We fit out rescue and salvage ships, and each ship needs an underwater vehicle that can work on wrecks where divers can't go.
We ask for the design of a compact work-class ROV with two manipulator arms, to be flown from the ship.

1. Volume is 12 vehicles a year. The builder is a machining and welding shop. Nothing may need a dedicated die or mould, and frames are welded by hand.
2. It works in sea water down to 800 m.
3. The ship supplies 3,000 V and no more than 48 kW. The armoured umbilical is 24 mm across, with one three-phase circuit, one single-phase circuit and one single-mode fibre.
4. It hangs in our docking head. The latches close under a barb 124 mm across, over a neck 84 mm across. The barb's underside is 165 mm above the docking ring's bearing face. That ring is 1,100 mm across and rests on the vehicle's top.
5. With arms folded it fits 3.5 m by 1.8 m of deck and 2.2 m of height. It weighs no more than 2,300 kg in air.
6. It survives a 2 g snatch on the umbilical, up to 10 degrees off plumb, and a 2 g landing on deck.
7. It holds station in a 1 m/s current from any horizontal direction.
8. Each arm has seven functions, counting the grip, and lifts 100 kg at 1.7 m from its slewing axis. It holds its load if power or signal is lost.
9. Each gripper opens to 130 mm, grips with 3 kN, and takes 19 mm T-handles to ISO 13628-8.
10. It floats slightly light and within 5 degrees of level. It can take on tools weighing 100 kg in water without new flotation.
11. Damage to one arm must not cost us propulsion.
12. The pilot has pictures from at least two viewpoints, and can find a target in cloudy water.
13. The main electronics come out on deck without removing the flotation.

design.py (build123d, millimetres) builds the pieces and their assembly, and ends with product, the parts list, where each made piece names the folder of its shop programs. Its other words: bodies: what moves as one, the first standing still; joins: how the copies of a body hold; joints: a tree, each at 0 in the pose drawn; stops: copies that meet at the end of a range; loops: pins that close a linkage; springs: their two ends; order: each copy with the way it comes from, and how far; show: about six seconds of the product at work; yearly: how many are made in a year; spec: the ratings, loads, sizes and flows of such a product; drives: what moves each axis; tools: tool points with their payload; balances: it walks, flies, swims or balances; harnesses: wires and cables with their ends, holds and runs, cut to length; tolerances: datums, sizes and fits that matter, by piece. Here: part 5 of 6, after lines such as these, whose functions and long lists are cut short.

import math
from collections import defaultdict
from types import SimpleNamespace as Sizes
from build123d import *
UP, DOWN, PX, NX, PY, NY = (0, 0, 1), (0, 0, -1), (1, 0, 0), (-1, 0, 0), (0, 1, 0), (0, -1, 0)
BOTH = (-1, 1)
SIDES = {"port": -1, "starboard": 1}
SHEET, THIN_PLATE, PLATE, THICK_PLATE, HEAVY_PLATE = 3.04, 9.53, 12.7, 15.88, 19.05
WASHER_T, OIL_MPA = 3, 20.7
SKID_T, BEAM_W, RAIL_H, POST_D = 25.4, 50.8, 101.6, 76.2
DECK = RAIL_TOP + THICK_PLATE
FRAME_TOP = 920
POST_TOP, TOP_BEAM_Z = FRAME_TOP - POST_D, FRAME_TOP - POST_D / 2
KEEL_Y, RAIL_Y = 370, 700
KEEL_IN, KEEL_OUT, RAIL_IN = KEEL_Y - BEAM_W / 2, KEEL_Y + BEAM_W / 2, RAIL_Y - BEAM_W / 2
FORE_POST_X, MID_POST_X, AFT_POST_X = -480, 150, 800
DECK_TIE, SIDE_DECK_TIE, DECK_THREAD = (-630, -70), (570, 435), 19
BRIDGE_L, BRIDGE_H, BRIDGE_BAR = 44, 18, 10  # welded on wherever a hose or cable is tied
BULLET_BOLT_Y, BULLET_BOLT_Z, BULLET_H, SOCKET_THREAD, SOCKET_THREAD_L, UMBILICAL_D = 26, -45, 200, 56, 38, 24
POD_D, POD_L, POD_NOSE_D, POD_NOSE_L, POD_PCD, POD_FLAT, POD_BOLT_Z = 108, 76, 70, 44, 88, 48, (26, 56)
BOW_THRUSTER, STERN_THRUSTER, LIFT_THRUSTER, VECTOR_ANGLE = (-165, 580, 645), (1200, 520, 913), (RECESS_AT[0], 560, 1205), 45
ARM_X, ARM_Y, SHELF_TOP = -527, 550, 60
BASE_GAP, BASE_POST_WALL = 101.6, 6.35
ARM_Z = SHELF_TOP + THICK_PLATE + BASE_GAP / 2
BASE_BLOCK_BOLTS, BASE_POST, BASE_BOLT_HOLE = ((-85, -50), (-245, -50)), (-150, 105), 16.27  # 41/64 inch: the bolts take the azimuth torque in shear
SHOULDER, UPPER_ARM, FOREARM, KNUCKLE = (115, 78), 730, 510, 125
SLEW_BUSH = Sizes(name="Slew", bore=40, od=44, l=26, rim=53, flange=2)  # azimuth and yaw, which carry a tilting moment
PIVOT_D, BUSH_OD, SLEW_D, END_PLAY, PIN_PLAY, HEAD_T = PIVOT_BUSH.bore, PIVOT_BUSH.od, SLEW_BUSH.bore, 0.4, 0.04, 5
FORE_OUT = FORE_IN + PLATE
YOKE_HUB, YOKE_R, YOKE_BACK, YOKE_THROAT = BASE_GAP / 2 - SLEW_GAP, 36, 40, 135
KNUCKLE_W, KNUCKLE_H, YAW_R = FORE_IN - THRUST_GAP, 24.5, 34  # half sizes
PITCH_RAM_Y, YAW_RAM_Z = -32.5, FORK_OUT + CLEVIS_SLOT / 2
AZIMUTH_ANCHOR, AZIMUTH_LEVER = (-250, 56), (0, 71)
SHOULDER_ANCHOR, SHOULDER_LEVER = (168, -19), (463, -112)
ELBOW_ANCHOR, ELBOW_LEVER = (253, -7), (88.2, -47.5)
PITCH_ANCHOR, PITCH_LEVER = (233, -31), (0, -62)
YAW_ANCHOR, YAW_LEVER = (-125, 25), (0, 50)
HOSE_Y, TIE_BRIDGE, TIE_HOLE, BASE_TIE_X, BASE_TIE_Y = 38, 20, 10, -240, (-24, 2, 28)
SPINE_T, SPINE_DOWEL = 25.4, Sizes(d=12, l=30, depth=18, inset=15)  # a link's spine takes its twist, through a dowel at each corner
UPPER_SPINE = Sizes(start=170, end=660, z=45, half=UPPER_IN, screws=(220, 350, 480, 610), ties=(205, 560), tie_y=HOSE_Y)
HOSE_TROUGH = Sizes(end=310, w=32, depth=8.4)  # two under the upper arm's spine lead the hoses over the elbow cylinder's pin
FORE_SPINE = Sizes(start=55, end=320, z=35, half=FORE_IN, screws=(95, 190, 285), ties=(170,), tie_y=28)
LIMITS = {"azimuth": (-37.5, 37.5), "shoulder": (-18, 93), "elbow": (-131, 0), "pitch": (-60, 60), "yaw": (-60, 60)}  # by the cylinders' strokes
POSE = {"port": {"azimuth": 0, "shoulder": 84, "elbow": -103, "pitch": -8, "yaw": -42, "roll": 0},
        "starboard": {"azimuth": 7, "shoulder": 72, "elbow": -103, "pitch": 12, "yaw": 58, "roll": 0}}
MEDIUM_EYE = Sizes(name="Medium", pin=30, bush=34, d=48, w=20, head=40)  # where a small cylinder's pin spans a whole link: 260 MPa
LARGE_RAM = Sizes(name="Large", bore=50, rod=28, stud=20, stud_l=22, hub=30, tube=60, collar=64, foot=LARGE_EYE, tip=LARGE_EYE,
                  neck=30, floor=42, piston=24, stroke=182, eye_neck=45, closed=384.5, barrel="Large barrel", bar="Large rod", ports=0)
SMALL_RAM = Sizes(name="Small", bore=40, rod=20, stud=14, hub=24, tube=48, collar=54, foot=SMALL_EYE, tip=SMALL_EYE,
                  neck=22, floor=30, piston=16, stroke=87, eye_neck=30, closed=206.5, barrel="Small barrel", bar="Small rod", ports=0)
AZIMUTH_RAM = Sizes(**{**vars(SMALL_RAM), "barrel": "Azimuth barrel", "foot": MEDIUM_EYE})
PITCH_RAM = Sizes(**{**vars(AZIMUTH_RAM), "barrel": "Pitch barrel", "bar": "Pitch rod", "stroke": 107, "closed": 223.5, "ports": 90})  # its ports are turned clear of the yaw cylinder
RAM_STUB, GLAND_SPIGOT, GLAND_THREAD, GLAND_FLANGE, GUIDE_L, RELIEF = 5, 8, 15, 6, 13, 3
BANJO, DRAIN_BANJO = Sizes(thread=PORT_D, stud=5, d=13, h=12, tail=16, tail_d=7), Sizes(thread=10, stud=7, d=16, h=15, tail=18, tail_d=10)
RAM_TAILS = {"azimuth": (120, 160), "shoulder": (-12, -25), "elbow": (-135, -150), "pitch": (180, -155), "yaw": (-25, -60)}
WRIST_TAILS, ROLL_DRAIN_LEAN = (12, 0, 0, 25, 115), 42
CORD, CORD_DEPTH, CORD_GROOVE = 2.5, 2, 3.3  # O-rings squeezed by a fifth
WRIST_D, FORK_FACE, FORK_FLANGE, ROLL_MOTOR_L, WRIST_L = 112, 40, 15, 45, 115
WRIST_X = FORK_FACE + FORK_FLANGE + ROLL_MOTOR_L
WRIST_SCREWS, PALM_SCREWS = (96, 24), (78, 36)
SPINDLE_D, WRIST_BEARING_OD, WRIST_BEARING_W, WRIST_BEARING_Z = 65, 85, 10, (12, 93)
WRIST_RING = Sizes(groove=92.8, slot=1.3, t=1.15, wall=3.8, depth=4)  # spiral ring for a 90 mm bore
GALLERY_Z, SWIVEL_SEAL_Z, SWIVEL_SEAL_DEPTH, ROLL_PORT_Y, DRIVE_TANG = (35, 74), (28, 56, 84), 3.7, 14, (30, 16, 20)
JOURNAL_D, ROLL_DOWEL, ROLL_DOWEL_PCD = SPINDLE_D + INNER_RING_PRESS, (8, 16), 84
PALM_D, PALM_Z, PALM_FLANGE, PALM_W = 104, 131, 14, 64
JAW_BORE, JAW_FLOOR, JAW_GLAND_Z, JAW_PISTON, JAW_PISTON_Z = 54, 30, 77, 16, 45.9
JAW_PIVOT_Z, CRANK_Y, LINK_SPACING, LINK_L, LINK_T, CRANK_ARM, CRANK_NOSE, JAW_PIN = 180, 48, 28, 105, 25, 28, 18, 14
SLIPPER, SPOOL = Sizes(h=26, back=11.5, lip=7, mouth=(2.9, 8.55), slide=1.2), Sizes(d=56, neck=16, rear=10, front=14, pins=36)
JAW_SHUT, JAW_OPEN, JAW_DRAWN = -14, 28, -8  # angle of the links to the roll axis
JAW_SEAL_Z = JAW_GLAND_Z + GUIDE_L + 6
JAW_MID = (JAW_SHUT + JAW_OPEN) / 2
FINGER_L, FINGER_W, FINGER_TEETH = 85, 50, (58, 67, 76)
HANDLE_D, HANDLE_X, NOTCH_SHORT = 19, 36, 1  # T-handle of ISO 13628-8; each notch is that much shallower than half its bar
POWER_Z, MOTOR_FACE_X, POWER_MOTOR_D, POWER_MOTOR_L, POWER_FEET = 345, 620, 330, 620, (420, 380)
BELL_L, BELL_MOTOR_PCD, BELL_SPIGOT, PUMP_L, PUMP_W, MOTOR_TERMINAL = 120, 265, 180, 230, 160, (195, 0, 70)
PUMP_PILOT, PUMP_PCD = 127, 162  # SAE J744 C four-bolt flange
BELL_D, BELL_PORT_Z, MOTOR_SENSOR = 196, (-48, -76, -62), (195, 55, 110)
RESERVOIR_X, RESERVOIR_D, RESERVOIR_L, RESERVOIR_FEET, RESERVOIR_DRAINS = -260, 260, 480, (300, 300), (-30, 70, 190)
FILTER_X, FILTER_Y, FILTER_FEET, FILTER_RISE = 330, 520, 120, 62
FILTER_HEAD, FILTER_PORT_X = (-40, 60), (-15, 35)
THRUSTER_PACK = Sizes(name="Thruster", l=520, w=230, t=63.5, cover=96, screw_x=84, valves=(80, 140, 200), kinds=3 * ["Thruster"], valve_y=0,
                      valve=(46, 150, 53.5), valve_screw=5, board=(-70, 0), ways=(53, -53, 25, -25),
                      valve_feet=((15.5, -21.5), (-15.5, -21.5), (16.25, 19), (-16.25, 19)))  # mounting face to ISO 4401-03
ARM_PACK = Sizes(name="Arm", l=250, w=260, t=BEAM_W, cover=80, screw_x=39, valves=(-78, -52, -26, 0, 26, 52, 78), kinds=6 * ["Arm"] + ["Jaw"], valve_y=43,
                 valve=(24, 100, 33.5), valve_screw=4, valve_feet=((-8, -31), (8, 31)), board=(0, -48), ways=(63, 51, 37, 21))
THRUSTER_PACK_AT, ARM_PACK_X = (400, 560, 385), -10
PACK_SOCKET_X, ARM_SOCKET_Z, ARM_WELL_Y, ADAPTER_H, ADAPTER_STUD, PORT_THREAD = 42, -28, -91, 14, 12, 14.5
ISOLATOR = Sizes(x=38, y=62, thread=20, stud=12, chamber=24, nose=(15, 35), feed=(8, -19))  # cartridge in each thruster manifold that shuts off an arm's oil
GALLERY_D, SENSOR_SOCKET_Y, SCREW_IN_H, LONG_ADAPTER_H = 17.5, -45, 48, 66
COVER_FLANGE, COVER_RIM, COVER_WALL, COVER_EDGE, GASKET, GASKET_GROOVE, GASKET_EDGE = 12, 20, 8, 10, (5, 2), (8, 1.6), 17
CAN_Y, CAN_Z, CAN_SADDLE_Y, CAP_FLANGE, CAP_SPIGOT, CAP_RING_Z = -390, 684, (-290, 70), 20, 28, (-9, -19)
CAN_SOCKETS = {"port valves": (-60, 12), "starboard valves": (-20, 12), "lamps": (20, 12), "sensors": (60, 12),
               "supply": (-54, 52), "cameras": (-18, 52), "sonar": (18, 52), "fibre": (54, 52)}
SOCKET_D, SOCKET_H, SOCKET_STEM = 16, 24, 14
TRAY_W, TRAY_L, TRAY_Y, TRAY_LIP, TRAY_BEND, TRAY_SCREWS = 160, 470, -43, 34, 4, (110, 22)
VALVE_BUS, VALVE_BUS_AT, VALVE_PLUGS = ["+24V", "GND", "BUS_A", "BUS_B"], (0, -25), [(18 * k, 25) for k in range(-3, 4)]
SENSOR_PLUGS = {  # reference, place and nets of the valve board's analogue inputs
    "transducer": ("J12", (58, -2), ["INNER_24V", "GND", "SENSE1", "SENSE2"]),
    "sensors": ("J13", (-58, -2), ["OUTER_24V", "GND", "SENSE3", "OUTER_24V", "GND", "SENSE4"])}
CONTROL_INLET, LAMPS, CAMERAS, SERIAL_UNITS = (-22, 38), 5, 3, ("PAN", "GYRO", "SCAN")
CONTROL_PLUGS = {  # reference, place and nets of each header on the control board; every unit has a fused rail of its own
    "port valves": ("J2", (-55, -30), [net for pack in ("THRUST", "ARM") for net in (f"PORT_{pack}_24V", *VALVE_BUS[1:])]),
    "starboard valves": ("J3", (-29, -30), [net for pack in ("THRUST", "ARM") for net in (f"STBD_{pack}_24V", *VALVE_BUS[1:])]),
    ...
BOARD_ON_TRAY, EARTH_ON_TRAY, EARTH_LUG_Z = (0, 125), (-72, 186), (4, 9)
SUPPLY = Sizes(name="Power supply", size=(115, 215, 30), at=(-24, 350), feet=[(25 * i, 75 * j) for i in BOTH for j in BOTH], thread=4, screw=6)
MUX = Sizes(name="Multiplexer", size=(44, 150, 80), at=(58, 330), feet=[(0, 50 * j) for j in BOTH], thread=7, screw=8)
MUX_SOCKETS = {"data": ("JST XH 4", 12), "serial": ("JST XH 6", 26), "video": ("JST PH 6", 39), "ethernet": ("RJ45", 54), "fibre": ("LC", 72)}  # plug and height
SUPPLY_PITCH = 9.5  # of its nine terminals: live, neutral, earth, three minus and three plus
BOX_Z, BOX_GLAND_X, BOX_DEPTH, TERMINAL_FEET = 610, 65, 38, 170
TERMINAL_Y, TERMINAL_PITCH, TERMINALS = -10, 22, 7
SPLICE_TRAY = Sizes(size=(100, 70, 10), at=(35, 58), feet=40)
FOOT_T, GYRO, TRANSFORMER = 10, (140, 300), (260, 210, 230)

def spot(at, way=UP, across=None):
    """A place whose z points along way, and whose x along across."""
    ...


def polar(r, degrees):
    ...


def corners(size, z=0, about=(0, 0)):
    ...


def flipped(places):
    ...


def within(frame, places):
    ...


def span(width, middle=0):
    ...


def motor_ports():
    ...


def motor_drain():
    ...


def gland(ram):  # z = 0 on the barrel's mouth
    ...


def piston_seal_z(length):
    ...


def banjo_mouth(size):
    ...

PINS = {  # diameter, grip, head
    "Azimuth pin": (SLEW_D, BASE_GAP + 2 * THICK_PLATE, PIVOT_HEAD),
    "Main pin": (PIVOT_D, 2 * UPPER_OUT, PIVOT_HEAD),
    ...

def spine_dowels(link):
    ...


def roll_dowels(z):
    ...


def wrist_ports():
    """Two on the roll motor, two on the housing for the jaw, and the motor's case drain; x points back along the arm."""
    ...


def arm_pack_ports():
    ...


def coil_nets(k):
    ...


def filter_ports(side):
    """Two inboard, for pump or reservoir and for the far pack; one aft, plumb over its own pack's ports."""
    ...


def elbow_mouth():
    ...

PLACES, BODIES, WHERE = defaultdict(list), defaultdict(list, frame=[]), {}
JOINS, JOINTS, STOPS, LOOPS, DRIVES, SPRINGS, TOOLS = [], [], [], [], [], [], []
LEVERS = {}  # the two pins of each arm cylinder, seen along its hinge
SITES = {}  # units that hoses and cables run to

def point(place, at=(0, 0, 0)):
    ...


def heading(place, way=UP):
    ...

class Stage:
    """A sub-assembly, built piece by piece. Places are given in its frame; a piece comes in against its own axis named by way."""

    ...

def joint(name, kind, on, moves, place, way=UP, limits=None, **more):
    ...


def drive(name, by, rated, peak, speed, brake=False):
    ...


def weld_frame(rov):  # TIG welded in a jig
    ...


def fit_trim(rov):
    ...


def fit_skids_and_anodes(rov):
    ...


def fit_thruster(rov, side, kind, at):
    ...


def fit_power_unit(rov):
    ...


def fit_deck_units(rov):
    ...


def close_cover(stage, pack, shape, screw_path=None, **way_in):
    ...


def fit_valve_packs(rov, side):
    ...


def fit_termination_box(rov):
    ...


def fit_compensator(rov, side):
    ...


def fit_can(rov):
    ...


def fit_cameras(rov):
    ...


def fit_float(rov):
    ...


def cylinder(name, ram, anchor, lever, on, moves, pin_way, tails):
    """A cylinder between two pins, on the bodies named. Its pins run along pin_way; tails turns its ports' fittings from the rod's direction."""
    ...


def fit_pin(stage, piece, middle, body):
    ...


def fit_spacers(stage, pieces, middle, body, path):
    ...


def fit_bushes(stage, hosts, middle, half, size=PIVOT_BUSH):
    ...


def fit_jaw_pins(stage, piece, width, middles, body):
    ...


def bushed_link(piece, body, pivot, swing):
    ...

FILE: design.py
def build_hand(side, frame):
    """Fork, roll motor, housing, spindle and parallel jaw, in the frame of the yaw axis."""
    fixed, turning, sliding = f"{side} hand", f"{side} palm", f"{side} jaw piston"
    axis = spot((WRIST_X, 0, 0), PX, PY)
    stage, roll = Stage(f"{side} wrist unit", frame * axis, fixed), Rot(0, 0, POSE[side]["roll"])
    housing = stage.put("Wrist housing")
    stage.anode(housing)
    for z in SWIVEL_SEAL_Z:
        stage.put("Swivel seal", Pos(0, 0, z), travel=100)
    front, front_inner = stage.unit({"Front bearing outer": fixed, "Front bearing inner": turning}, Pos(0, 0, WRIST_BEARING_Z[1]))
    stage.put("Wrist seal", spot((0, 0, WRIST_L - WRIST_RING.depth), DOWN), DOWN, press=housing)
    stage.put("Wrist retaining ring", Pos(0, 0, WRIST_L - WRIST_RING.depth), travel=20, snap=housing)
    # The spindle slides by hand into the front bearing, up to its shoulder. Oil-proof retaining compound (Loctite 641, with primer) keeps the ring from creeping.
    spindle = stage.put("Wrist spindle", roll, travel=120, body=turning, glue=front_inner)
    outer, inner = stage.unit({"Wrist bearing outer": fixed, "Wrist bearing inner": turning}, Pos(0, 0, WRIST_BEARING_Z[0]), DOWN)  # one sleeve presses both rings
    JOINS.extend([[front, housing, "press"], [outer, housing, "press"], [inner, spindle, "press"]])
    stage.put("Spindle nut", Pos(0, 0, WRIST_BEARING_Z[0] - 9), DOWN, body=turning)

    def stroke(angle):
        return polar(CRANK_ARM, angle - JAW_MID)[1]

    core, drawn, cord = Stage(f"{side} palm and piston", stage.frame * roll, turning), stroke(JAW_DRAWN), f"O-ring {JAW_BORE - 4.5:g}"
    nut = core.put("Jaw gland")
    core.put("Large rod seal", spot((0, 0, JAW_SEAL_Z), DOWN), press=nut)
    core.put("Large rod guide", Pos(0, 0, JAW_GLAND_Z), DOWN, press=nut)
    core.put("Large wiper", Pos(0, 0, PALM_Z - 1), press=nut)
    core.put(cord, Pos(0, 0, JAW_GLAND_Z + 7), DOWN)
    palm = core.put("Palm")
    core.anode(palm)
    bar = core.put("Jaw rod", Pos(0, 0, drawn), travel=170, body=sliding)
    core.put("Large stud seal", Pos(0, 0, JAW_PISTON_Z + JAW_PISTON - RELIEF / 2 + drawn), DOWN, body=sliding)
    core.put("Jaw piston", Pos(0, 0, JAW_PISTON_Z + drawn), DOWN, body=sliding)
    core.put(cord, Pos(0, 0, JAW_PISTON_Z + piston_seal_z(JAW_PISTON) + drawn), DOWN, body=sliding)
    stage.take(core, UP, 110)
    stage.screws(8, 25, within(roll, corners(PALM_SCREWS, PALM_Z + PALM_FLANGE)), turning)
    joint(f"{side} roll", "hinge", fixed, turning, stage.frame * Pos(0, 0, WRIST_L / 2))
    joint(f"{side} jaw", "slide", turning, sliding, core.frame * Pos(0, 0, JAW_GLAND_Z), limits=(stroke(JAW_SHUT) - drawn, stroke(JAW_OPEN) - drawn))
    for number, turn in ((1, 0), (2, 180)):
        crank, link, finger, slipper = (f"{side} {part} {number}" for part in ("crank", "link", "finger", "slipper"))
        inner = roll * Rot(0, 0, turn) * spot((0, CRANK_Y, JAW_PIVOT_Z), NX, UP)
        outer, tip, swing = inner * Pos(0, LINK_SPACING), inner * Pos(*polar(LINK_L, JAW_DRAWN)), Rot(0, 0, JAW_DRAWN)
        reach = Pos(*polar(CRANK_ARM, JAW_DRAWN - JAW_MID - 90))
        levers = [bushed_link(piece, body, stage.frame * pivot, swing) for piece, body, pivot in (("Jaw crank", crank, inner), ("Jaw link", link, outer))]
        levers[0].put("Jaw slipper", reach * Rot(0, 0, 90), travel=35, body=slipper)
        for lever in levers:
            stage.take(lever, heading(stage.frame.inverse() * lever.frame, PY), 90)
        fit_jaw_pins(stage, "Palm pin", PALM_W, (inner, outer), turning)
        stage.put("Finger", tip, PX, body=finger)
        fit_jaw_pins(stage, "Finger pin", FINGER_W, (tip, tip * Pos(0, LINK_SPACING)), finger)
        joint(crank, "hinge", turning, crank, stage.frame * inner)
        joint(link, "hinge", turning, link, stage.frame * outer)
        joint(finger, "hinge", crank, finger, stage.frame * tip)
        nose = stage.frame * inner * reach
        joint(slipper, "slide", sliding, slipper, nose, PY, span(2 * SLIPPER.slide))
        LOOPS.append({"between": [slipper, crank], "at": point(nose), "axis": heading(nose)})
        LOOPS.append({"between": [link, finger], "at": point(stage.frame * tip, (0, LINK_SPACING, 0)), "axis": heading(nose)})
    stage.put(f"O-ring {WRIST_BEARING_OD - 0.5:g}", Pos(0, 0, CORD_GROOVE / 2), DOWN)
    motor = stage.unit({"Roll motor": fixed}, way=DOWN)
    motor.append(stage.copy("Roll rotor", roll, turning))
    stage.put_all("Dowel", flipped(roll_dowels(ROLL_DOWEL[1] / 2 - ROLL_MOTOR_L)), 20, press=motor[0])
    stage.anode(stage.put("Wrist fork", axis.inverse(), NX))
    stage.screws(6, 70, flipped(corners(WRIST_SCREWS, FORK_FACE - WRIST_X)))
    banjos = [stage.put(piece, port * Rot(0, 0, turn), travel=40) for piece, port, turn in zip(4 * ["Banjo"] + ["Drain banjo"], wrist_ports(), WRIST_TAILS)]
    SITES[f"{side} roll"], SITES[f"{side} jaw"], SITES[f"{side} drain"] = banjos[:2], banjos[2:4], banjos[4:]
    drive(f"{side} roll", motor, 170, 205, 210, True)
    pull = OIL_MPA * math.pi / 4 * (JAW_BORE ** 2 - LARGE_RAM.rod ** 2)
    drive(f"{side} jaw", (spindle, bar), 0.9 * pull, pull, 5, True)
    TOOLS.append({"on": palm, "at": point(stage.frame, (0, 0, JAW_PIVOT_Z + LINK_L + HANDLE_X)), "payload_kg": 100})
    return stage


def fit_arm(rov, side):
    pose = POSE[side]
    yoke_body, upper_body, fore_body, knuckle_body, hand_body = (f"{side} {link}" for link in ("yoke", "upper arm", "forearm", "knuckle", "hand"))
    base = Pos(ARM_X, SIDES[side] * ARM_Y, ARM_Z) * Rot(0, 0, 180)
    yoke = base * Rot(0, 0, pose["azimuth"])
    upper = yoke * Pos(SHOULDER[0], 0, SHOULDER[1]) * Rot(0, -pose["shoulder"], 0)
    fore = upper * Pos(UPPER_ARM, 0, 0) * Rot(0, -pose["elbow"], 0)
    knuckle = fore * Pos(FOREARM, 0, 0) * Rot(0, -pose["pitch"], 0)
    hand = knuckle * Pos(KNUCKLE, 0, 0) * Rot(0, 0, pose["yaw"])

    def across(frame, at=(0, 0), y=0):
        return frame * spot((at[0], y, at[1]), PY)

    def outboard(place):
        return place * Rot(180 * (SIDES[side] > 0), 0, 0)

    hinges = {  # the two bodies, the axis, the cylinder, its anchor and lever pins, degrees a second
        "azimuth": ("frame", yoke_body, base, AZIMUTH_RAM, base * Pos(*AZIMUTH_ANCHOR), yoke * Pos(*AZIMUTH_LEVER), 30),
        "shoulder": (yoke_body, upper_body, upper * spot((0, 0, 0), NY), LARGE_RAM, across(yoke, SHOULDER_ANCHOR), across(upper, SHOULDER_LEVER), 25),
        "elbow": (upper_body, fore_body, fore * spot((0, 0, 0), NY), LARGE_RAM, across(upper, ELBOW_ANCHOR), across(fore, ELBOW_LEVER), 30),
        "pitch": (fore_body, knuckle_body, knuckle * spot((0, 0, 0), NY), PITCH_RAM, across(fore, PITCH_ANCHOR, PITCH_RAM_Y), across(knuckle, PITCH_LEVER, PITCH_RAM_Y), 45),
        "yaw": (knuckle_body, hand_body, hand, SMALL_RAM, knuckle * Pos(*YAW_ANCHOR, YAW_RAM_Z), hand * Pos(*YAW_LEVER, YAW_RAM_Z), 45)}
    rams, anchor, lever = {}, {}, {}
    for name, (on, moves, axis, ram, anchor[name], lever[name], speed) in hinges.items():
        joint(f"{side} {name}", "hinge", on, moves, axis, limits=[angle - pose[name] for angle in LIMITS[name]])
        rams[name] = cylinder(f"{side} {name}", ram, anchor[name], lever[name], on, moves, heading(anchor[name]), RAM_TAILS[name])
        LEVERS[side, name] = [Vector(*point(axis.inverse() * end)[:2]) for end in (anchor[name], lever[name])]
        push = OIL_MPA * math.pi / 4 * ram.bore ** 2
        drive(f"{side} {name} stroke", rams[name].by, 0.95 * push, push, round(speed * ram.stroke / (LIMITS[name][1] - LIMITS[name][0])), True)

    foot, floor = Stage(f"{side} arm foot", base), -BASE_GAP / 2
    foot.put("Base foot plate", Pos(0, 0, floor - THICK_PLATE))
    foot.put("Base ram pin", spot((*AZIMUTH_ANCHOR, floor - THICK_PLATE + HEAD_T), DOWN), travel=140)
    foot.put("Base spacer", Pos(*AZIMUTH_ANCHOR, floor + END_PLAY), travel=130)
    rov.take(foot, UP, 100)
    swivel = Stage(f"{side} yoke and cylinders", body=yoke_body)
    casting = swivel.put("Yoke", yoke)
    swivel.anode(casting)
    fit_bushes(swivel, [casting] * 2, yoke, YOKE_HUB, SLEW_BUSH)
    fit_bushes(swivel, [casting] * 2, across(upper), FORE_OUT)
    swivel.take(rams["azimuth"], heading(yoke, NX), 60)
    fit_pin(swivel, "Clevis pin", lever["azimuth"], yoke_body)
    swivel.take(rams["shoulder"], heading(yoke, PX), 80)
    fit_spacers(swivel, ["Forearm spacer"] * 2, anchor["shoulder"], yoke_body, [heading(yoke, (70, 0, -25))])
    fit_pin(swivel, "Sunk ram pin", outboard(anchor["shoulder"]), yoke_body)
    rov.take(swivel, UP, 130)
    rov.put("Base spacer", anchor["azimuth"] * Pos(0, 0, MEDIUM_EYE.w / 2 + END_PLAY))
    rov.put("Base block", base * Pos((Vector(*BASE_BLOCK_BOLTS[0]) + Vector(*BASE_BLOCK_BOLTS[1])) / 2), travel=150)
    rov.put("Base post", base * Pos(*BASE_POST, floor), travel=150)
    top = rov.put("Base top plate", base * Pos(0, 0, -floor))
    rov.anode(top)
    rov.screws(16, 180, [base * Pos(*p, THICK_PLATE - floor) for p in (*BASE_BLOCK_BOLTS, BASE_POST)])
    rov.nuts(16, [base * spot((*p, floor - THICK_PLATE - HEAVY_PLATE), DOWN) for p in (*BASE_BLOCK_BOLTS, BASE_POST)])
    rov.put("Medium pin cap", anchor["azimuth"] * Pos(0, 0, THICK_PLATE - floor))
    rov.put("Pin screw", anchor["azimuth"] * Pos(0, 0, THICK_PLATE - floor + HEAD_T))
    fit_pin(rov, "Azimuth pin", base, "frame")

    def link(name, frame, body, back, plate_t, screw_l):
        stage = Stage(body, body=body)
        stage.spine = stage.put(f"{name} spine", frame * Pos(0, 0, back.z))
        stage.plates = []
        for which, s in zip(("right", "left"), BOTH):
            cheek = Stage(f"{body} {which} plate", frame * spot((0, s * back.half, 0), NY), body)
            stage.plates.append(cheek.put(f"{name} {which}"))
            cheek.anode(stage.plates[-1])
            stage.take(cheek, heading(frame, (0, s, 0)))
        stage.screws(6, screw_l, [frame * spot((x, s * (back.half + plate_t), back.z), (0, s, 0)) for x in back.screws for s in BOTH])
        # The dowels' holes are reamed through plate and spine once the link is screwed together.
        seats = [frame * spot((x, s * (back.half - SPINE_DOWEL.depth), back.z), (0, s, 0)) for x in spine_dowels(back) for s in BOTH]
        stage.put_all("Spine dowel", seats, press=stage.spine)
        return stage

    upper_arm, forearm = link("Upper arm", upper, upper_body, UPPER_SPINE, THICK_PLATE, 30), link("Forearm", fore, fore_body, FORE_SPINE, PLATE, 25)
    rov.take(upper_arm, heading(upper, PX), 560)
    fit_pin(rov, "Main pin", outboard(across(upper)), upper_body)
    fit_spacers(rov, ["Upper spacer"] * 2, lever["shoulder"], upper_body, [heading(upper, (0, 0, -70))])
    fit_pin(rov, "Upper ram pin", outboard(lever["shoulder"]), upper_body)
    fit_bushes(forearm, forearm.plates, across(fore), FORE_OUT)
    forearm.take(rams["elbow"], heading(upper, NX), 200)
    fit_spacers(forearm, ["Forearm spacer"] * 2, lever["elbow"], fore_body, [heading(fore, (-120, 0, -60))])
    fit_pin(forearm, "Sunk ram pin", outboard(lever["elbow"]), fore_body)
    rov.take(forearm, heading(upper, PX), 580)
    fit_pin(rov, "Main pin", outboard(across(fore)), upper_body)
    fit_spacers(rov, ["Upper spacer"] * 2, anchor["elbow"], upper_body, [heading(upper, (-112, 0, 7)), heading(upper, (0, 0, 90))])
    fit_pin(rov, "Upper ram pin", outboard(anchor["elbow"]), upper_body)

    gripper, wrist = Stage(f"{side} hand and yaw cylinder"), Stage(f"{side} wrist", body=knuckle_body)
    gripper.take(build_hand(side, hand), UP, 10)
    gripper.take(rams["yaw"], heading(rams["yaw"].frame, DOWN), 100)
    fit_pin(gripper, "Clevis pin", lever["yaw"], hand_body)
    middle = wrist.put("Knuckle", knuckle)
    wrist.anode(middle)
    fit_bushes(wrist, [middle] * 2, across(knuckle), KNUCKLE_W)
    fit_bushes(wrist, [middle] * 2, hand, KNUCKLE_H, SLEW_BUSH)
    wrist.take(rams["pitch"], heading(knuckle, DOWN), 80)
    fit_pin(wrist, "Clevis pin", lever["pitch"], knuckle_body)
    wrist.take(gripper, heading(knuckle, PX), 320)
    fit_pin(wrist, "Yaw pin", hand, hand_body)
    fit_pin(wrist, "Tail pin", knuckle * Pos(*YAW_ANCHOR, PINS["Tail pin"][1] / 2 - KNUCKLE_H), knuckle_body)
    rov.take(wrist, heading(fore, PX), 320)
    fit_pin(rov, "Pitch pin", outboard(across(knuckle)), fore_body)
    fit_spacers(rov, ["Short spacer", "Long spacer"], anchor["pitch"], fore_body, [heading(fore, (-20, 0, -90))])
    fit_pin(rov, "Forearm ram pin", outboard(across(fore, PITCH_ANCHOR)), fore_body)
    SITES[side, "arm"] = Sizes(base=base, upper=upper, fore=fore, knuckle=knuckle, hand=hand, top=top, middle=middle, spines=(upper_arm.spine, forearm.spine))


ROV = Stage("vehicle")
weld_frame(ROV)
WELDED = len(ROV.steps)
fit_power_unit(ROV)
fit_skids_and_anodes(ROV)
for SIDE in SIDES:
    fit_valve_packs(ROV, SIDE)
fit_deck_units(ROV)
fit_trim(ROV)
fit_can(ROV)
TERMINATION = fit_termination_box(ROV)
fit_cameras(ROV)
for SIDE in SIDES:
    fit_compensator(ROV, SIDE)
    for KIND, AT in (("bow", BOW_THRUSTER), ("stern", STERN_THRUSTER), ("lift", LIFT_THRUSTER)):
        fit_thruster(ROV, SIDE, KIND, AT)
    fit_arm(ROV, SIDE)
fit_float(ROV)
# The termination box's cover comes in flat from the side, and is swung upright under the aft lift brace.
close_cover(TERMINATION, ARM_PACK, "Square", [[200, 0, 0], [0, 0, 80], [0, 1200, 0]],
            turn={"at": [440, 0, 440], "axis": list(PY), "angle": 90}, path=[[0, 0, 130], [0, 1200, 0]])


# ======== Hoses and cables
# 3000 V three-phase, 11 A: ship, umbilical, termination box, pump motor. 3000 V single-phase, 0.33 A: ship, umbilical, termination box, transformer.
#   Each circuit has its earth core, bonded to the box, and its breaker and insulation monitor on the ship.
# 230 V, 2 A: the transformer's fused output to the power supply in the can. 24 V, 14.6 A: power supply to the control board, which fuses each unit by itself:
#   four valve packs, 2 A each: by the valve looms to their boards, whose drivers pulse the coils of 6 thruster and 14 arm valves, all proportional, and 2 isolators;
#   five lamps, 1.5 A each, dimmed by a transistor; imaging sonar, and pan and tilt, 2 A each; scanning sonar and gyro, 1.5 A each;
#   three cameras, 1 A each: all by the instrument loom; the multiplexer, 1 A, inside the can.
# Each thruster pack's board reads oil pressure and temperature, and by its sensor loom the level of its side's compensator, and the reservoir's level (port)
#   or the motor's temperature (starboard); each of its two sensor supplies is fused 0.25 A.
# Commands, sensor data and video pass the multiplexer and the umbilical's fibre: the imaging sonar by Ethernet, and pan and tilt, gyro and
#   scanning sonar each by an RS-485 channel of its own. The arms are rate controlled by their valves' pulse width, and have no encoders.
# The ship's stop buttons open the contactors of both 3000 V circuits; every valve then centres, and its check valves hold the arms.
# Oil at 207 bar: reservoir, pump, port filter, thruster packs, arm packs; back through the starboard filter. Pump, bell housing, thrusters and wrists drain to the reservoir.
# An arm that leaks is cut off by its isolator and by the check valve in its return, and the thrusters run on.
# Oil just over sea pressure: each compensator to the covers of its side's two packs; the port one also to the motor, the other to the termination box.
HARNESSES, BRIDGES = [], Stage("tie bridges")
ARM_HOSE, DRAIN_HOSE, AUX_HOSE, THRUSTER_HOSE, MAIN_HOSE, SUCTION_HOSE = (6, 3), (9, 6), (11, 6), (18, 10), (24, 16), (42, 32)  # outside, bore; SAE 100R17 under pressure
WHIP_D, LOOM_D, COIL_LEAD = 5, 22, "ribbon 3-way AWG24 PTFE"
COLOURS, SIGNALS = ("red", "black", "white", "blue", "orange", "violet"), ("BUS", "DATA", "MUX", "VIDEO", "ETH", "SENSE")
CUT_LENGTHS = {  # from each end or hold to the next, in the order of the runs
    "port azimuth hoses": [185, 285], "port upper arm hoses": [610, 160, 565, 165, 395, 155, 100, 165, 320],
    "port wrist hoses": [625, 370, 405, 425, 155, 90, 165, 235, 160, 240, 165, 140, 170, 210, 175, 205, 180, 270, 190, 305, 550, 360],
    "port bow thruster hose A": [480, 570], "port bow thruster hose B": [475, 560], "port lift thruster hose A": [795, 520, 320],
    "port lift thruster hose B": [735, 475, 310], "port stern thruster hose A": [950], "port stern thruster hose B": [870],
    "port bow thruster drain": [490], "port lift thruster drain": [605, 630], "port stern thruster drain": [1020, 635],
    "port filter to the far pack": [1095], "port arm supply": [455, 275], "port arm return": [670, 250], "port thruster pack oil": [425, 355],
    "port arm pack oil": [135, 270], "port compensator hose": [300, 910], "port valve loom": [450, 400, 350, 420], "port thruster pack bus": [210],
    "port thruster pack valve 1": [145], "port thruster pack valve 2": [225], "port thruster pack valve 3": [315], "port arm pack bus": [120],
    "port arm pack valve 1": [85], "port arm pack valve 2": [80], "port arm pack valve 3": [80], "port arm pack valve 4": [80],
    "port arm pack valve 5": [80], "port arm pack valve 6": [80], "port arm pack valve 7": [85], "starboard azimuth hoses": [185, 290],
    "starboard upper arm hoses": [635, 165, 555, 175, 380, 160, 100, 165, 325],
    "starboard wrist hoses": [625, 370, 405, 420, 160, 90, 165, 235, 155, 235, 165, 135, 160, 225, 165, 205, 165, 275, 175, 310, 560, 360],
    "starboard bow thruster hose A": [480, 570], "starboard bow thruster hose B": [475, 560], "starboard lift thruster hose A": [795, 520, 320],
    "starboard lift thruster hose B": [735, 475, 310], "starboard stern thruster hose A": [950], "starboard stern thruster hose B": [870],
    "starboard bow thruster drain": [490], "starboard lift thruster drain": [605, 630], "starboard stern thruster drain": [1020, 635],
    "starboard filter to the far pack": [1110], "starboard arm supply": [370, 275], "starboard arm return": [680, 250],
    "starboard thruster pack oil": [425, 355], "starboard arm pack oil": [135, 270], "starboard compensator hose": [300, 450],
    "starboard valve loom": [1260, 400, 350, 420], "starboard thruster pack bus": [210], "starboard thruster pack valve 1": [145],
    "starboard thruster pack valve 2": [225], "starboard thruster pack valve 3": [325], "starboard arm pack bus": [120],
    "starboard arm pack valve 1": [85], "starboard arm pack valve 2": [80], "starboard arm pack valve 3": [80], "starboard arm pack valve 4": [80],
    "starboard arm pack valve 5": [80], "starboard arm pack valve 6": [80], "starboard arm pack valve 7": [85], "suction hose": [290],
    "pump drain": [600], "pressure hose": [495], "return hose": [780], "can port valves": [155], "can starboard valves": [155], "can lamps": [155],
    "can sensors": [160, 300], "can cameras": [245, 325], "can mains": [310, 285], "can earth": [57], "can 24 V": [75], "can data": [110],
    "can fibre": [265], "umbilical cable": [110, 1146, 35, 95, 265], "motor cable": [635, 35, 135], "transformer cable": [300, 715, 35, 75],
    "telemetry fibre": [470, 715, 120], "instrument supply": [385, 345, 675],
    "instrument loom": [335, 400, 280, 330, 580, 255, 230, 205, 225, 230, 370, 320, 290, 465, 350, 395, 850, 575, 285, 145, 205, 305, 800, 160],
    "camera head loom": [340, 240, 205], "bell housing hose": [665], "can sonar": [200, 290],
    "port thruster pack isolator": [160], "port thruster pack transducer": [115], "port thruster pack sensors": [280], "port sensor loom": [425, 450, 545],
    "starboard thruster pack isolator": [160], "starboard thruster pack transducer": [115], "starboard thruster pack sensors": [275], "starboard sensor loom": [370, 765, 545],
}


def end(copy, by, place=Location(), **more):
    """A terminal, socket or port of a copy; the cable leaves along the place's z, and its pins stand along x."""
    place = WHERE[copy] * place
    return {"on": copy, "by": by, "at": point(place), "out": heading(place), "row": heading(place, PX), **more}


def port(copy, place):
    return end(copy, "fitting", place)


def nipple(adapter):
    return port(adapter, Pos(0, 0, LONG_ADAPTER_H if adapter.startswith("Long") else ADAPTER_H))


def tie(copy, at, along=PX, frame=Location()):
    return {"tie": copy, "at": point(frame, at), "along": heading(frame, along)}


def led(frame, *points):
    return [point(frame, at) for at in points]


def wires(nets, start, finish, size, amps, first=(1, 1)):
    """One wire for each net, from pin to pin in turn; amps flow in the first two."""
    return [[net, f"{start}.{first[0] + k}", f"{finish}.{first[1] + k}", f"{size} {COLOURS[k % len(COLOURS)]} PTFE", amps if k < 2 else 0.05] for k, net in enumerate(nets)]


def whip(nets, start, finish, amps, first=(1, 1)):
    """A moulded subsea cable with one core for each net, in twisted pairs."""
    cores = [[net, str(first[0] + k), str(first[1] + k), COLOURS[k], amps if k < 2 or "LAMP" in net else 0.05] for k, net in enumerate(nets)]
    return {"kind": f"{len(nets)}x{0.75 if 'LAMP' in nets[0] else 0.34} black subsea cable", "d": WHIP_D, "from": start, "to": finish, "cores": cores}


def pigtail(nets, start, finish, amps, pins=None, far_pins=None):
    """A PTFE cable inside a housing, with one core for each net, in twisted pairs."""
    cores = [[net, str(pins[k] if pins else k + 1), str(far_pins[k] if far_pins else k + 1), COLOURS[k % len(COLOURS)], 0.05 if net.startswith(SIGNALS) else amps]
             for k, net in enumerate(nets)]
    return {"kind": f"{len(nets)}x{0.25 if amps < 1 else 0.34} PTFE cable", "from": start, "to": finish, "cores": cores}


def harness(name, ends, holds, runs, covers=None, **more):
    """Covers are given by the stop at which their run starts."""
    cuts, laid = iter(CUT_LENGTHS.get(name, ())), []
    for run in runs:
        via = [item for stop in run[:-1] for item in ([stop, next(cuts, 0)] if isinstance(stop, str) else [list(stop)])] + [run[-1]]
        wrap = (covers or {}).get(run[0])
        laid.append({"via": via, "cover": wrap} if wrap else via)
    HARNESSES.append({"name": name, "ends": ends, "holds": holds, "runs": laid, **more})


def oil_line(size, start, finish):
    return {"kind": f"black hydraulic hose {size[0]}x{size[1]}", "d": size[0], "from": start, "to": finish}


def single(name, kind, start, finish, *way, **more):
    """One hose or moulded cable, by these points and holds."""
    holds = {f"t{k}": stop for k, stop in enumerate(way) if isinstance(stop, dict)}
    run = ["a", *[f"t{k}" if isinstance(stop, dict) else stop for k, stop in enumerate(way)], "b"]
    harness(name, {"a": start, "b": finish}, holds, [run], cables=[{**kind, "from": "a", "to": "b"} if isinstance(kind, dict) else oil_line(kind, "a", "b")], **more)


def bridged(host, at, out, d, along=PX, travel=25):
    """Welds a bridge to a face of the frame, and ties a bundle of that diameter on it."""
    bridge = BRIDGES.put("Tie bridge", spot(at, tuple(Vector(along).cross(Vector(out))), along), PY, travel, weld=host)
    return tie(bridge, (0, BRIDGE_H + d / 2 + 0.3, 0), PX, WHERE[bridge])


def on_post(x, s, z, d, face=KEEL_IN):
    return bridged(SITES["frame"].post[x, s], (x, s * face, z), (0, s if face > KEEL_Y else -s, 0), d)

def plumb_arm(side):
    arm, manifold, ports = SITES[side, "arm"], SITES[side, "Arm"].manifold, arm_pack_ports().work
    functions = ("azimuth", "shoulder", "elbow", "pitch", "yaw", "roll", "jaw")
    outlets = {function: [port(manifold, place) for place in pair] for function, pair in zip(functions, ports)}
    outlets["drain"], under = [reservoir_drain(RESERVOIR_DRAINS[1], -75 * SIDES[side])], UPPER_SPINE.z - SPINE_T / 2
    inboard = {"drain": [(-170, SIDES[side] * 330, 335), (-195, SIDES[side] * 500, 290)]}

    def loom(name, served, holds, trunks, branches):
        ends, runs, lines = {}, list(trunks), []
        for function in served:
            size, hose = (DRAIN_BANJO, DRAIN_HOSE) if function == "drain" else (BANJO, ARM_HOSE)  # sea-cold, the drain drops 1.2 bar for each l/min
            for k, (fitting, outlet) in enumerate(zip(SITES[f"{side} {function}"], outlets[function])):
                start, finish = f"{function} inboard {'AB'[k]}", f"{function} {'AB'[k]}"
                ends.update({start: outlet, finish: port(fitting, banjo_mouth(size))})
                runs += [[start, *inboard.get(function, ()), "base"], [*branches[function][k], finish]] if holds else [[start, *branches[function][k], finish]]
                lines.append(oil_line(hose, start, finish))
        harness(f"{side} {name} hoses", ends, holds, runs, {"spine 0": "ties"}, cables=lines)

    top, bundle = BASE_GAP / 2 + THICK_PLATE, 14  # the middle of the wrist's nine hoses lies that far off a plate
    trough = under + HOSE_TROUGH.depth
    loom("azimuth", functions[:1], {}, [], {"azimuth": [led(arm.base, (-290, 80, 35)), led(arm.base, (-260, 95, 28), (-180, 80, 36))]})
    loom("upper arm", functions[1:3],
         {"base": tie(arm.top, (BASE_TIE_X, sum(BASE_TIE_Y[1:]) / 2, top + 7.5), PX, arm.base), "spine": tie(arm.spines[0], (UPPER_SPINE.ties[0], HOSE_Y, trough - 7.5), PX, arm.upper)},
         [["base", *led(arm.base, (-120, 25, 100), (0, 35, 120)), *led(arm.upper, (90, HOSE_Y, 35)), "spine"]],
         {"shoulder": [["spine", *led(arm.upper, (290, 62, 25), (340, 62, -20), (280, 56, -62), (150, 42, -56))],
                       ["spine", *led(arm.upper, (300, 53, 28), (355, 50, -20), (280, 38, -60))]],
          "elbow": [["spine"], ["spine", *led(arm.upper, (360, 40, 20))]]})
    loom("wrist", (*functions[3:], "drain"),
         {"base": tie(arm.top, (BASE_TIE_X, sum(BASE_TIE_Y[:2]) / 2, top + bundle), PX, arm.base),
          **{f"spine {k}": tie(arm.spines[0], (x, -HOSE_Y, z - bundle), PX, arm.upper) for k, (x, z) in enumerate(zip(UPPER_SPINE.ties, (trough, under)))},
          "forearm": tie(arm.spines[1], (FORE_SPINE.ties[0], -FORE_SPINE.tie_y, FORE_SPINE.z - SPINE_T / 2 - bundle), PX, arm.fore) | {"after": f"@{side} forearm"},
          "knuckle": tie(arm.middle, (10, -46, KNUCKLE_H + 10.7), PX, arm.knuckle)},
         [["base", *led(arm.base, (-120, -22, 100), (0, -35, 120)), *led(arm.upper, (90, -HOSE_Y, 35)), "spine 0"], ["spine 0", "spine 1"],
          ["spine 1", *led(arm.upper, (UPPER_ARM, -HOSE_Y, 28)), *led(arm.fore, (-5, -HOSE_Y, 25), (70, -FORE_SPINE.tie_y, 8)), "forearm", *led(arm.fore, (300, -10, 10), (420, -30, 55)), "knuckle"]],
         {"pitch": [["forearm"], ["forearm", *led(arm.fore, (295, -50, 10))]],
          "yaw": [["knuckle", *led(arm.knuckle, (55, -45, 70), (10, -30, 100))], ["knuckle", *led(arm.knuckle, (62, -25, 62))]],
          "roll": [["knuckle", *led(arm.hand, (0, -24, 58))], ["knuckle", *led(arm.hand, (0, 4, 60))]],
          "jaw": [["knuckle", *led(arm.hand, (0, -8, 64), (85, 0, 61))], ["knuckle", *led(arm.hand, (0, -34, 60), (85, -28, 58))]],
          "drain": [["knuckle", *led(arm.knuckle, (60, -56, 20)), *led(arm.hand, (55, -105, -25), (105, -90, 0))]]})  # in a loop of its own


def reservoir_side(x, lean):
    return Pos(x, 0, RESERVOIR_D / 2 + 2 * FOOT_T) * Rot(lean, 0, 0) * Pos(0, 0, RESERVOIR_D / 2)


def reservoir_drain(x, lean):
    return port("Reservoir-1", reservoir_side(x, lean))


def plumb_side(side):
    s, pack, filters = SIDES[side], SITES[side, "Thruster"], filter_ports(SIDES[side])
    d, level = THRUSTER_HOSE[0], THRUSTER_PACK_AT[2]

    def beside(*points):
        return [(x, s * y, z) for x, y, z in points]

    for kind, pair in zip(("bow", "lift", "stern"), pack.work):
        outlets = sorted(map(nipple, pair), key=lambda e: e["at"][2])
        inlets = sorted((port(SITES[side, kind], place) for place in motor_ports()), key=lambda e: (round(e["at"][2]), e["at"][0]))
        for k, (start, finish) in enumerate(zip(outlets, inlets)):
            x, _, z = start["at"]
            if kind == "bow":
                way = [*beside((x - 10, 375, z), (390, 310, z + 10)), on_post(MID_POST_X, s, 400 + 50 * k, d), *beside((-150, 300, 590 + 40 * k))]
            elif kind == "lift":
                way = [*beside((x, 315 + 30 * k, 480 + 10 * k), (420 + 20 * k, 320, 690 + 25 * k)), on_post(MID_POST_X, s, 745 + 30 * k, d),
                       *beside((35 + 25 * k, 305, 850)), tie(SITES["pylon", s], (LIFT_THRUSTER[0] + POD_FLAT - d / 2 - 0.3, s * (288 + 24 * k), FRAME_TOP + 260), UP),
                       *beside((35 + 25 * k, 335, 1345))]
            else:
                way = beside((x, 395 + 27 * k, 500), (690 - 20 * k, 465 + 10 * k, 780), (850, 520 + 5 * k, 890 + 25 * k))
            single(f"{side} {kind} thruster hose {'AB'[k]}", THRUSTER_HOSE, start, finish, *way)
    drains = {"bow": beside((-290, 200, 600)),
              "lift": [*beside((25, 375, 1345), (0, 300, 1230), (0, 300, 950)), bridged(SITES["frame"].top[s], (0, s * KEEL_IN, TOP_BEAM_Z), (0, -s, 0), DRAIN_HOSE[0], UP),
                       *beside((-60, 240, 720), (-150, 60, 560))],
              "stern": [*beside((960, 560, 880), (740, 470, 760)), on_post(MID_POST_X, s, 620, DRAIN_HOSE[0], KEEL_OUT), *beside((40, 380, 640), (-50, 80, 570))]}
    for (kind, way), x in zip(drains.items(), RESERVOIR_DRAINS):
        single(f"{side} {kind} thruster drain", DRAIN_HOSE, port(SITES[side, kind], motor_drain()), reservoir_drain(x, -15 * s), *way)
    other = next(SITES[name, "Thruster"] for name in SIDES if name != side)
    single(f"{side} filter to the far pack", MAIN_HOSE, port(SITES["filter", s], filters[1]), port(other.elbow, elbow_mouth()),
           *beside((395, 260, 590 + 10 * s), (510, 0, 560 + 18 * s), (655, -260, 430)))
    onward = beside((425, 375, level - s * ISOLATOR.y - 10), (335, 335, 290)), beside((625, 400, level - 20), (520, 325, 235))
    for k, (outlet, inlet) in enumerate(zip(pack.onward, SITES[side, "Arm"].supply)):
        single(f"{side} arm {('supply', 'return')[k]}", AUX_HOSE, nipple(outlet), nipple(inlet), *onward[k],
               on_post(MID_POST_X, s, 240 - 25 * k, AUX_HOSE[0]), *beside((10 * k - 10, 315 + 12 * k, 205 - 20 * k)), after="Reservoir-1")
    kept = port("Pump motor-1", spot((0, POWER_MOTOR_D / 2, 25), PY)) if s < 0 else nipple(SITES["box"].oil)
    outer, inner = map(nipple, SITES[side, "compensator"])
    single(f"{side} thruster pack oil", ARM_HOSE, outer, nipple(pack.oil[0]), *beside((150, 640, 930), (140, 470, 740)),
           on_post(MID_POST_X, s, 690, ARM_HOSE[0], KEEL_OUT), *beside((235, 412, 600), (245, 415, 480)))
    single(f"{side} arm pack oil", ARM_HOSE, nipple(pack.oil[1]), nipple(SITES[side, "Arm"].oil), on_post(MID_POST_X, s, 320, ARM_HOSE[0], KEEL_OUT),
           *beside((60, 375, 280), (38, 352, 200)), after="Reservoir-1")
    single(f"{side} compensator hose", ARM_HOSE, inner, kept, *beside((140, 560, 950)),
           bridged(SITES["frame"].top[s], (135, s * KEEL_Y, FRAME_TOP), UP, ARM_HOSE[0], PY), *beside((125, 250, 870), (170, 220, 800)),
           *(beside((400, 120, 740), (630, 10, 600)) if s < 0 else beside((225, 130, 815))))


def plumb_power_unit():
    level, rear = POWER_Z - DECK - 15, RESERVOIR_L / 2
    single("suction hose", SUCTION_HOSE, port("Reservoir-1", spot((rear, 0, level), PX)), port("Pump-1", spot((0, -15, -PUMP_L), DOWN)))
    single("pump drain", THRUSTER_HOSE, port("Pump-1", spot((0, PUMP_PILOT / 2, -45), PY)), port("Reservoir-1", spot((rear, -65, level + 40), PX)),
           (430, -45, 510), (340, -90, 440), (150, -75, 400))
    single("bell housing hose", DRAIN_HOSE, nipple(SITES["bell"]), port("Reservoir-1", spot((rear, -70, level - 80), PX)),
           (510, -165, 320), (330, -125, 245), (150, -80, 245))
    single("pressure hose", MAIN_HOSE, port("Pump-1", spot((-PUMP_W / 2, 0, -170), NX)), port(SITES["filter", -1], filter_ports(-1)[0]), (FILTER_X - 5, -250, 470))
    single("return hose", MAIN_HOSE, port(SITES["filter", 1], filter_ports(1)[0]), port("Reservoir-1", spot((rear, 70, level - 80), PX)),
           (FILTER_X + FILTER_PORT_X[0], 310, 540), (280, 255, 380), (150, 150, 260))


def wire_valve_pack(side, pack):
    site = SITES[side, pack.name]
    name = f"{side} {pack.name.lower()} pack"
    way = [(PACK_SOCKET_X, 0, 10), (-10, -15, 45)] if pack is THRUSTER_PACK else [(0, ARM_WELL_Y - 4, ARM_SOCKET_Z + 4), (0, ARM_WELL_Y, 20), (0, ARM_WELL_Y + 9, 38)]
    harness(f"{name} bus", {"socket": end(site.socket, "lead", spot((0, 0, -SOCKET_STEM), DOWN)), "board": {"board": site.board, "ref": "J1", "fitted_in_place": True}}, {},
            [["socket", *led(site.frame, *way), "board"]], cables=[pigtail(VALVE_BUS, "socket", "board", 1.5)], after=site.last)
    for k, (copy, x) in enumerate(zip(site.valves, pack.valves)):
        plug = k if pack is ARM_PACK else len(VALVE_PLUGS) - 1 - k
        over = ((x + pack.board[0] + VALVE_PLUGS[plug][0]) / 2, 0 if pack is ARM_PACK else 12, pack.valve[2] + 14 + 7 * k * (pack is THRUSTER_PACK))
        harness(f"{name} valve {k + 1}", {"coils": end(copy, "lead", Pos(0, -15, pack.valve[2])), "board": {"board": site.board, "ref": f"J{plug + 2}", "keyed": "numbered sleeve"}}, {},
                [["coils", *led(site.frame, over), "board"]], cables=[{**pigtail(coil_nets(plug), "coils", "board", 0.35), "kind": COIL_LEAD}], after=site.last)


def wire_pack_sensors(side):
    s, site, name = SIDES[side], SITES[side, "Thruster"], f"{side} thruster pack"
    plug = len(VALVE_PLUGS) - 1 - len(THRUSTER_PACK.valves)
    leads = (("isolator", site.isolator, Pos(0, 0, SCREW_IN_H), f"J{plug + 2}", coil_nets(plug)[:2], 0.35, [(-20, 50, 68)]),
             ("transducer", site.transducer, Pos(0, 0, SCREW_IN_H), *SENSOR_PLUGS["transducer"][::2], 0.05, [(10, 5, 72)]),
             ("sensors", site.sensors, spot((0, 0, -SOCKET_STEM), DOWN), *SENSOR_PLUGS["sensors"][::2], 0.05, [(PACK_SOCKET_X, SENSOR_SOCKET_Y, 10), (-50, SENSOR_SOCKET_Y, 55)]))
    for unit, copy, place, ref, nets, amps, over in leads:
        board = {"board": site.board, "ref": ref, "keyed": "numbered sleeve", "fitted_in_place": copy is site.sensors}
        harness(f"{name} {unit}", {unit: end(copy, "lead", place), "board": board}, {}, [[unit, *led(site.frame, *over), "board"]],
                cables=[pigtail(nets, unit, "board", amps)], after=site.last)
    if s < 0:
        unit, way = end("Reservoir-1", "M12 3", reservoir_side(RESERVOIR_DRAINS[2], 70)), [(60, -380, 545), (-55, -250, 420)]
    else:
        unit, way = end("Pump motor-1", "M12 3", spot(MOTOR_SENSOR, PY)), [(330, 400, 545), (620, 260, 540)]
    ends = {"pack": end(site.sensors, "M12 6", Pos(0, 0, SOCKET_H)), "unit": unit, "level": end(SITES[side, "level"], "lead", Pos(0, 0, SCREW_IN_H))}
    nets = SENSOR_PLUGS["sensors"][2]
    harness(f"{side} sensor loom", ends, {"post": on_post(MID_POST_X, s, 550, 2 * WHIP_D, KEEL_OUT)},
            [["pack", (400, s * 385, 445 + s * 45), (270, s * 410, 535), "post"], ["post", *way, "unit"], ["post", (70, s * 470, 660), (90, s * 610, 880), "level"]], {"pack": "ties"},
            cables=[whip(nets[3 * k:3 * k + 3], "pack", far, 0.05, (3 * k + 1, 1)) for k, far in enumerate(("level", "unit"))])


def wire_can():
    tray, sockets, after = SITES["can"].tray, SITES["can"].sockets, SITES["can"].last
    supply_face, mux_face = -SUPPLY.size[1] / 2, -MUX.size[1] / 2

    def inside(name):
        return end(sockets[name], "lead", spot((0, 0, -SOCKET_STEM), DOWN), pitch=0.6)

    def header(name):
        return {"board": "Control board-1", "ref": CONTROL_PLUGS[name][0], "keyed": "numbered sleeve", "fitted_in_place": name in CAN_SOCKETS}

    def terminals(middle, row=PX):
        return end("Power supply-1", "screw", spot((middle * SUPPLY_PITCH, supply_face, 18), NY, row), pitch=SUPPLY_PITCH)

    def over(name, y):
        return point(tray, (CAN_SOCKETS[name][0], y, CAN_SOCKETS[name][1] - TRAY_Y))

    def channel(name):
        return end("Multiplexer-1", MUX_SOCKETS[name][0], spot((0, mux_face, MUX_SOCKETS[name][1]), NY), keyed="numbered sleeve", fitted_in_place=name not in ("data", "fibre"))

    for name in ("port valves", "starboard valves", "lamps"):
        harness(f"can {name}", {"socket": inside(name), "board": header(name)}, {}, [["socket", over(name, 60), "board"]],
                cables=[pigtail(CONTROL_PLUGS[name][2], "socket", "board", 1.5 if "valves" in name else 1)], after=after)
    supply, pairs = ([4 * unit + pin for unit in range(3) for pin in pair] for pair in ((1, 2), (3, 4)))  # each unit's signal pair lies next to its supply
    for name, signal, nets, pins in (("cameras", "video", VIDEO, (supply, pairs)), ("sensors", "serial", SERIAL, (supply, pairs)),
                                     ("sonar", "ethernet", ETHERNET, ((1, 2), (3, 4, 5, 6)))):
        lead = pigtail(nets, "socket", signal, 0.05, pins[1], ETHERNET_PINS if nets is ETHERNET else None)
        harness(f"can {name}", {"socket": inside(name), "board": header(name), signal: channel(signal)}, {}, [["socket", over(name, 60), far] for far in ("board", signal)],
                cables=[pigtail(CONTROL_PLUGS[name][2], "socket", "board", 1, pins[0]), lead], after=after)
    inlet, onward = (end("Earth stud-1", "ring M4", spot((0, 0, z), way, UP)) for z, way in zip(EARTH_LUG_Z, (PX, PY)))
    harness("can mains", {"socket": inside("supply"), "supply": terminals(-3.5), "earth": inlet}, {},
            [["socket", over("supply", 100), "supply"], ["socket", *led(tray, (-30, 100, 80), (-34, 180, 40)), "earth"]],
            wires=[[net, f"socket.{k}", "earth.1" if net == "PE" else f"supply.{k}", f"0.75 mm2 {colour} 600 V", amps] for net, k, _, colour, amps in MAINS], after=after)
    harness("can earth", {"earth": onward, "supply": terminals(-2)}, {}, [["earth", "supply"]],
            wires=[["PE", "earth.1", "supply.1", "0.75 mm2 green-yellow 600 V"]], after=after)
    harness("can 24 V", {"supply": terminals(1.5, NX), "board": {"board": "Control board-1", "ref": "J1"}}, {},
            [["supply", "board"]], wires=wires(VALVE_BUS[:2], "supply", "board", "AWG14", 14.6), after=after)
    harness("can data", {"mux": channel("data"), "board": header("multiplexer")}, {},
            [["mux", *led(tray, (48, 185, 40)), "board"]], cables=[pigtail(CONTROL_PLUGS["multiplexer"][2], "mux", "board", 0.35)], after=after)
    single("can fibre", {"kind": "fibre", "d": 2}, inside("fibre"), channel("fibre"), over("fibre", 30), after=after)


VIDEO = [f"VIDEO{k}{leg}" for k in (1, 2, 3) for leg in "PN"]
SERIAL = [f"DATA_{unit}_{leg}" for unit in SERIAL_UNITS for leg in "AB"]
ETHERNET, ETHERNET_PINS = ["ETH_TXP", "ETH_TXN", "ETH_RXP", "ETH_RXN"], (1, 2, 3, 6)
MAINS = [["L", "1", "1", "brown", 2], ["N", "2", "2", "blue", 2], ["PE", "3", "3", "green-yellow", 0]]
EARTH = ("PE", "green-yellow", 0)
HIGH_VOLTAGE = [EARTH, ("H1", "red", 0.33), ("H2", "white", 0.33), ("U", "brown", 11), ("V", "black", 11), ("W", "grey", 11), EARTH]


def can_plug(name, kind):
    return end(SITES["can"].sockets[name], kind, Pos(0, 0, SOCKET_H), keyed="keyway and pin pattern")


def wire_high_voltage():
    box, glands = SITES["box"].frame, SITES["box"].glands

    def gland(name):
        return {"by": glands[name], "at": point(WHERE[glands[name]], (0, 0, 5)), "along": heading(WHERE[glands[name]])}

    def spliced(y):
        return end("Splice tray-1", "weld", spot((-SPLICE_TRAY.size[0] / 2, y - SPLICE_TRAY.at[1], SPLICE_TRAY.size[2] / 2), NX))

    def feeder(name, kind, d, far, ways, side, way=(), holds=None):
        cores, wall = [HIGH_VOLTAGE[k] for k in ways], WHERE[glands[name]] * spot((0, 0, -COVER_RIM - COVER_WALL - 2), DOWN)
        pins = {str(n): point(WHERE["Terminal strip-1"], ((TERMINALS // 2 - k) * TERMINAL_PITCH, 18 * side, 20)) for n, k in enumerate(ways, 1)}
        middle = sum(TERMINALS // 2 - k for k in ways) * TERMINAL_PITCH / len(ways)
        ends = {"far": far, "jacket": {"by": "strip", "at": point(wall), "along": heading(wall)},
                "terminals": end("Terminal strip-1", "screw", spot((middle, 18 * side, 20), (0, side, 0)), pins=pins)}
        runs, fibres = [["far", *way, "gland", "jacket"], ["jacket", "terminals"]], []
        if name == "umbilical":  # its fibre leaves the jacket with the cores, and loops into the splice tray
            ends["tray"], fibres = spliced(86), [{"kind": "fibre", "d": 2, "from": "jacket", "to": "tray"}]
            runs.append(["jacket", *led(box, (2, 50, -22), (-40, 14, -33), (-82, 50, -35), (-50, 86, -35)), "tray"])
        harness(f"{name} cable", ends, {"gland": gland(name), **(holds or {})}, runs,
                cables=[{"kind": kind, "d": d, "from": "far", "to": "jacket", "cores": [[net, str(n), str(n), colour, amps] for n, (net, colour, amps) in enumerate(cores, 1)]}, *fibres],
                wires=[[net, f"jacket.{n}", f"terminals.{n}", f"{kind.split('x')[1].split()[0]} mm2 {colour} 3600 V", amps] for n, (net, colour, amps) in enumerate(cores, 1)],
                after="Armour socket-1")

    socket = WHERE["Armour socket-1"]
    feeder("umbilical", "7x4 grey umbilical cable 3600 V with one single-mode optical core and steel armour", UMBILICAL_D, {"by": "open", "at": point(socket, (0, 0, 160)), "out": list(DOWN)}, range(TERMINALS), 1,
           ["armour"], {"armour": {"by": "Armour socket-1", "at": point(socket, (0, 0, 50)), "along": list(UP)}})
    feeder("motor", "4x4 subsea power cable 3600 V", UMBILICAL_D, end("Pump motor-1", "mould", spot(MOTOR_TERMINAL, DOWN)), (3, 4, 5, 6), -1, [(400, 200, 335), (255, 140, 345)])
    feeder("transformer", "3x0.75 subsea power cable 3600 V", 8, end("Transformer-1", "mould", Pos(-30, -50, TRANSFORMER[2])), (0, 1, 2), -1,
           [(895, 420, 490), "post", (600, 250, 640), (300, 215, 570)], {"post": on_post(AFT_POST_X, 1, 510, 8)})
    single("telemetry fibre", {"kind": "black fibre in oil-filled tube", "d": 8}, can_plug("fibre", "push-pull 2"),
           spliced(BOX_GLAND_X),  # fused to the umbilical's fibre
           (990, -610, 760), (860, -500, 750), on_post(AFT_POST_X, -1, 745, 8, KEEL_OUT), (600, -300, 740), (330, -260, 680), gland("fibre"), after="Armour socket-1")
    panel = AFT_POST_X + POST_D / 2 + PLATE
    single("instrument supply", {"kind": "3x1 subsea cable", "d": 8, "cores": MAINS}, end("Transformer-1", "M12 power 3", Pos(50, -50, TRANSFORMER[2])), can_plug("supply", "M12 power 3"),
           (960, 420, 540), bridged("Can panel-1", (panel, 220, CAN_Z - 116), PX, 8, PY, 600), (875, 70, 530), bridged("Can panel-1", (panel, -110, CAN_Z - 116), PX, 8, PY, 600),
           (875, -300, 530), (895, -520, 595), (915, -560, 715))


def wire_valve_loom(side):
    s, name = SIDES[side], f"{side} valves"
    ends = {"can": can_plug(name, "M17 8"), **{pack: end(SITES[side, pack].socket, "M17 4", Pos(0, 0, SOCKET_H), keyed="length of its branch") for pack in ("Thruster", "Arm")}}
    way = [(925, -545, 635)] if s < 0 else [(965, -545, 625), (965, -400, 535), (965, 0, 530), (955, 300, 480)]
    on_deck = tie(SITES["deck", s], (SIDE_DECK_TIE[0], s * SIDE_DECK_TIE[1], DECK + 4.6))
    harness(f"{side} valve loom", ends, {"post": on_post(AFT_POST_X, s, 430, 10, KEEL_OUT), "deck": on_deck},
            [["can", *way, (895, s * 410, 450), "post", (690, s * 420, 290), "deck"], ["deck", (470, s * 390, 220), (442, s * 375, 345), "Thruster"], ["deck", (450, s * 515, 160), "Arm"]], {"can": "ties"},
            cables=[whip(CONTROL_PLUGS[name][2][4 * k:4 * k + 4], "can", pack, 1.5, (4 * k + 1, 1)) for k, pack in enumerate(("Thruster", "Arm"))])
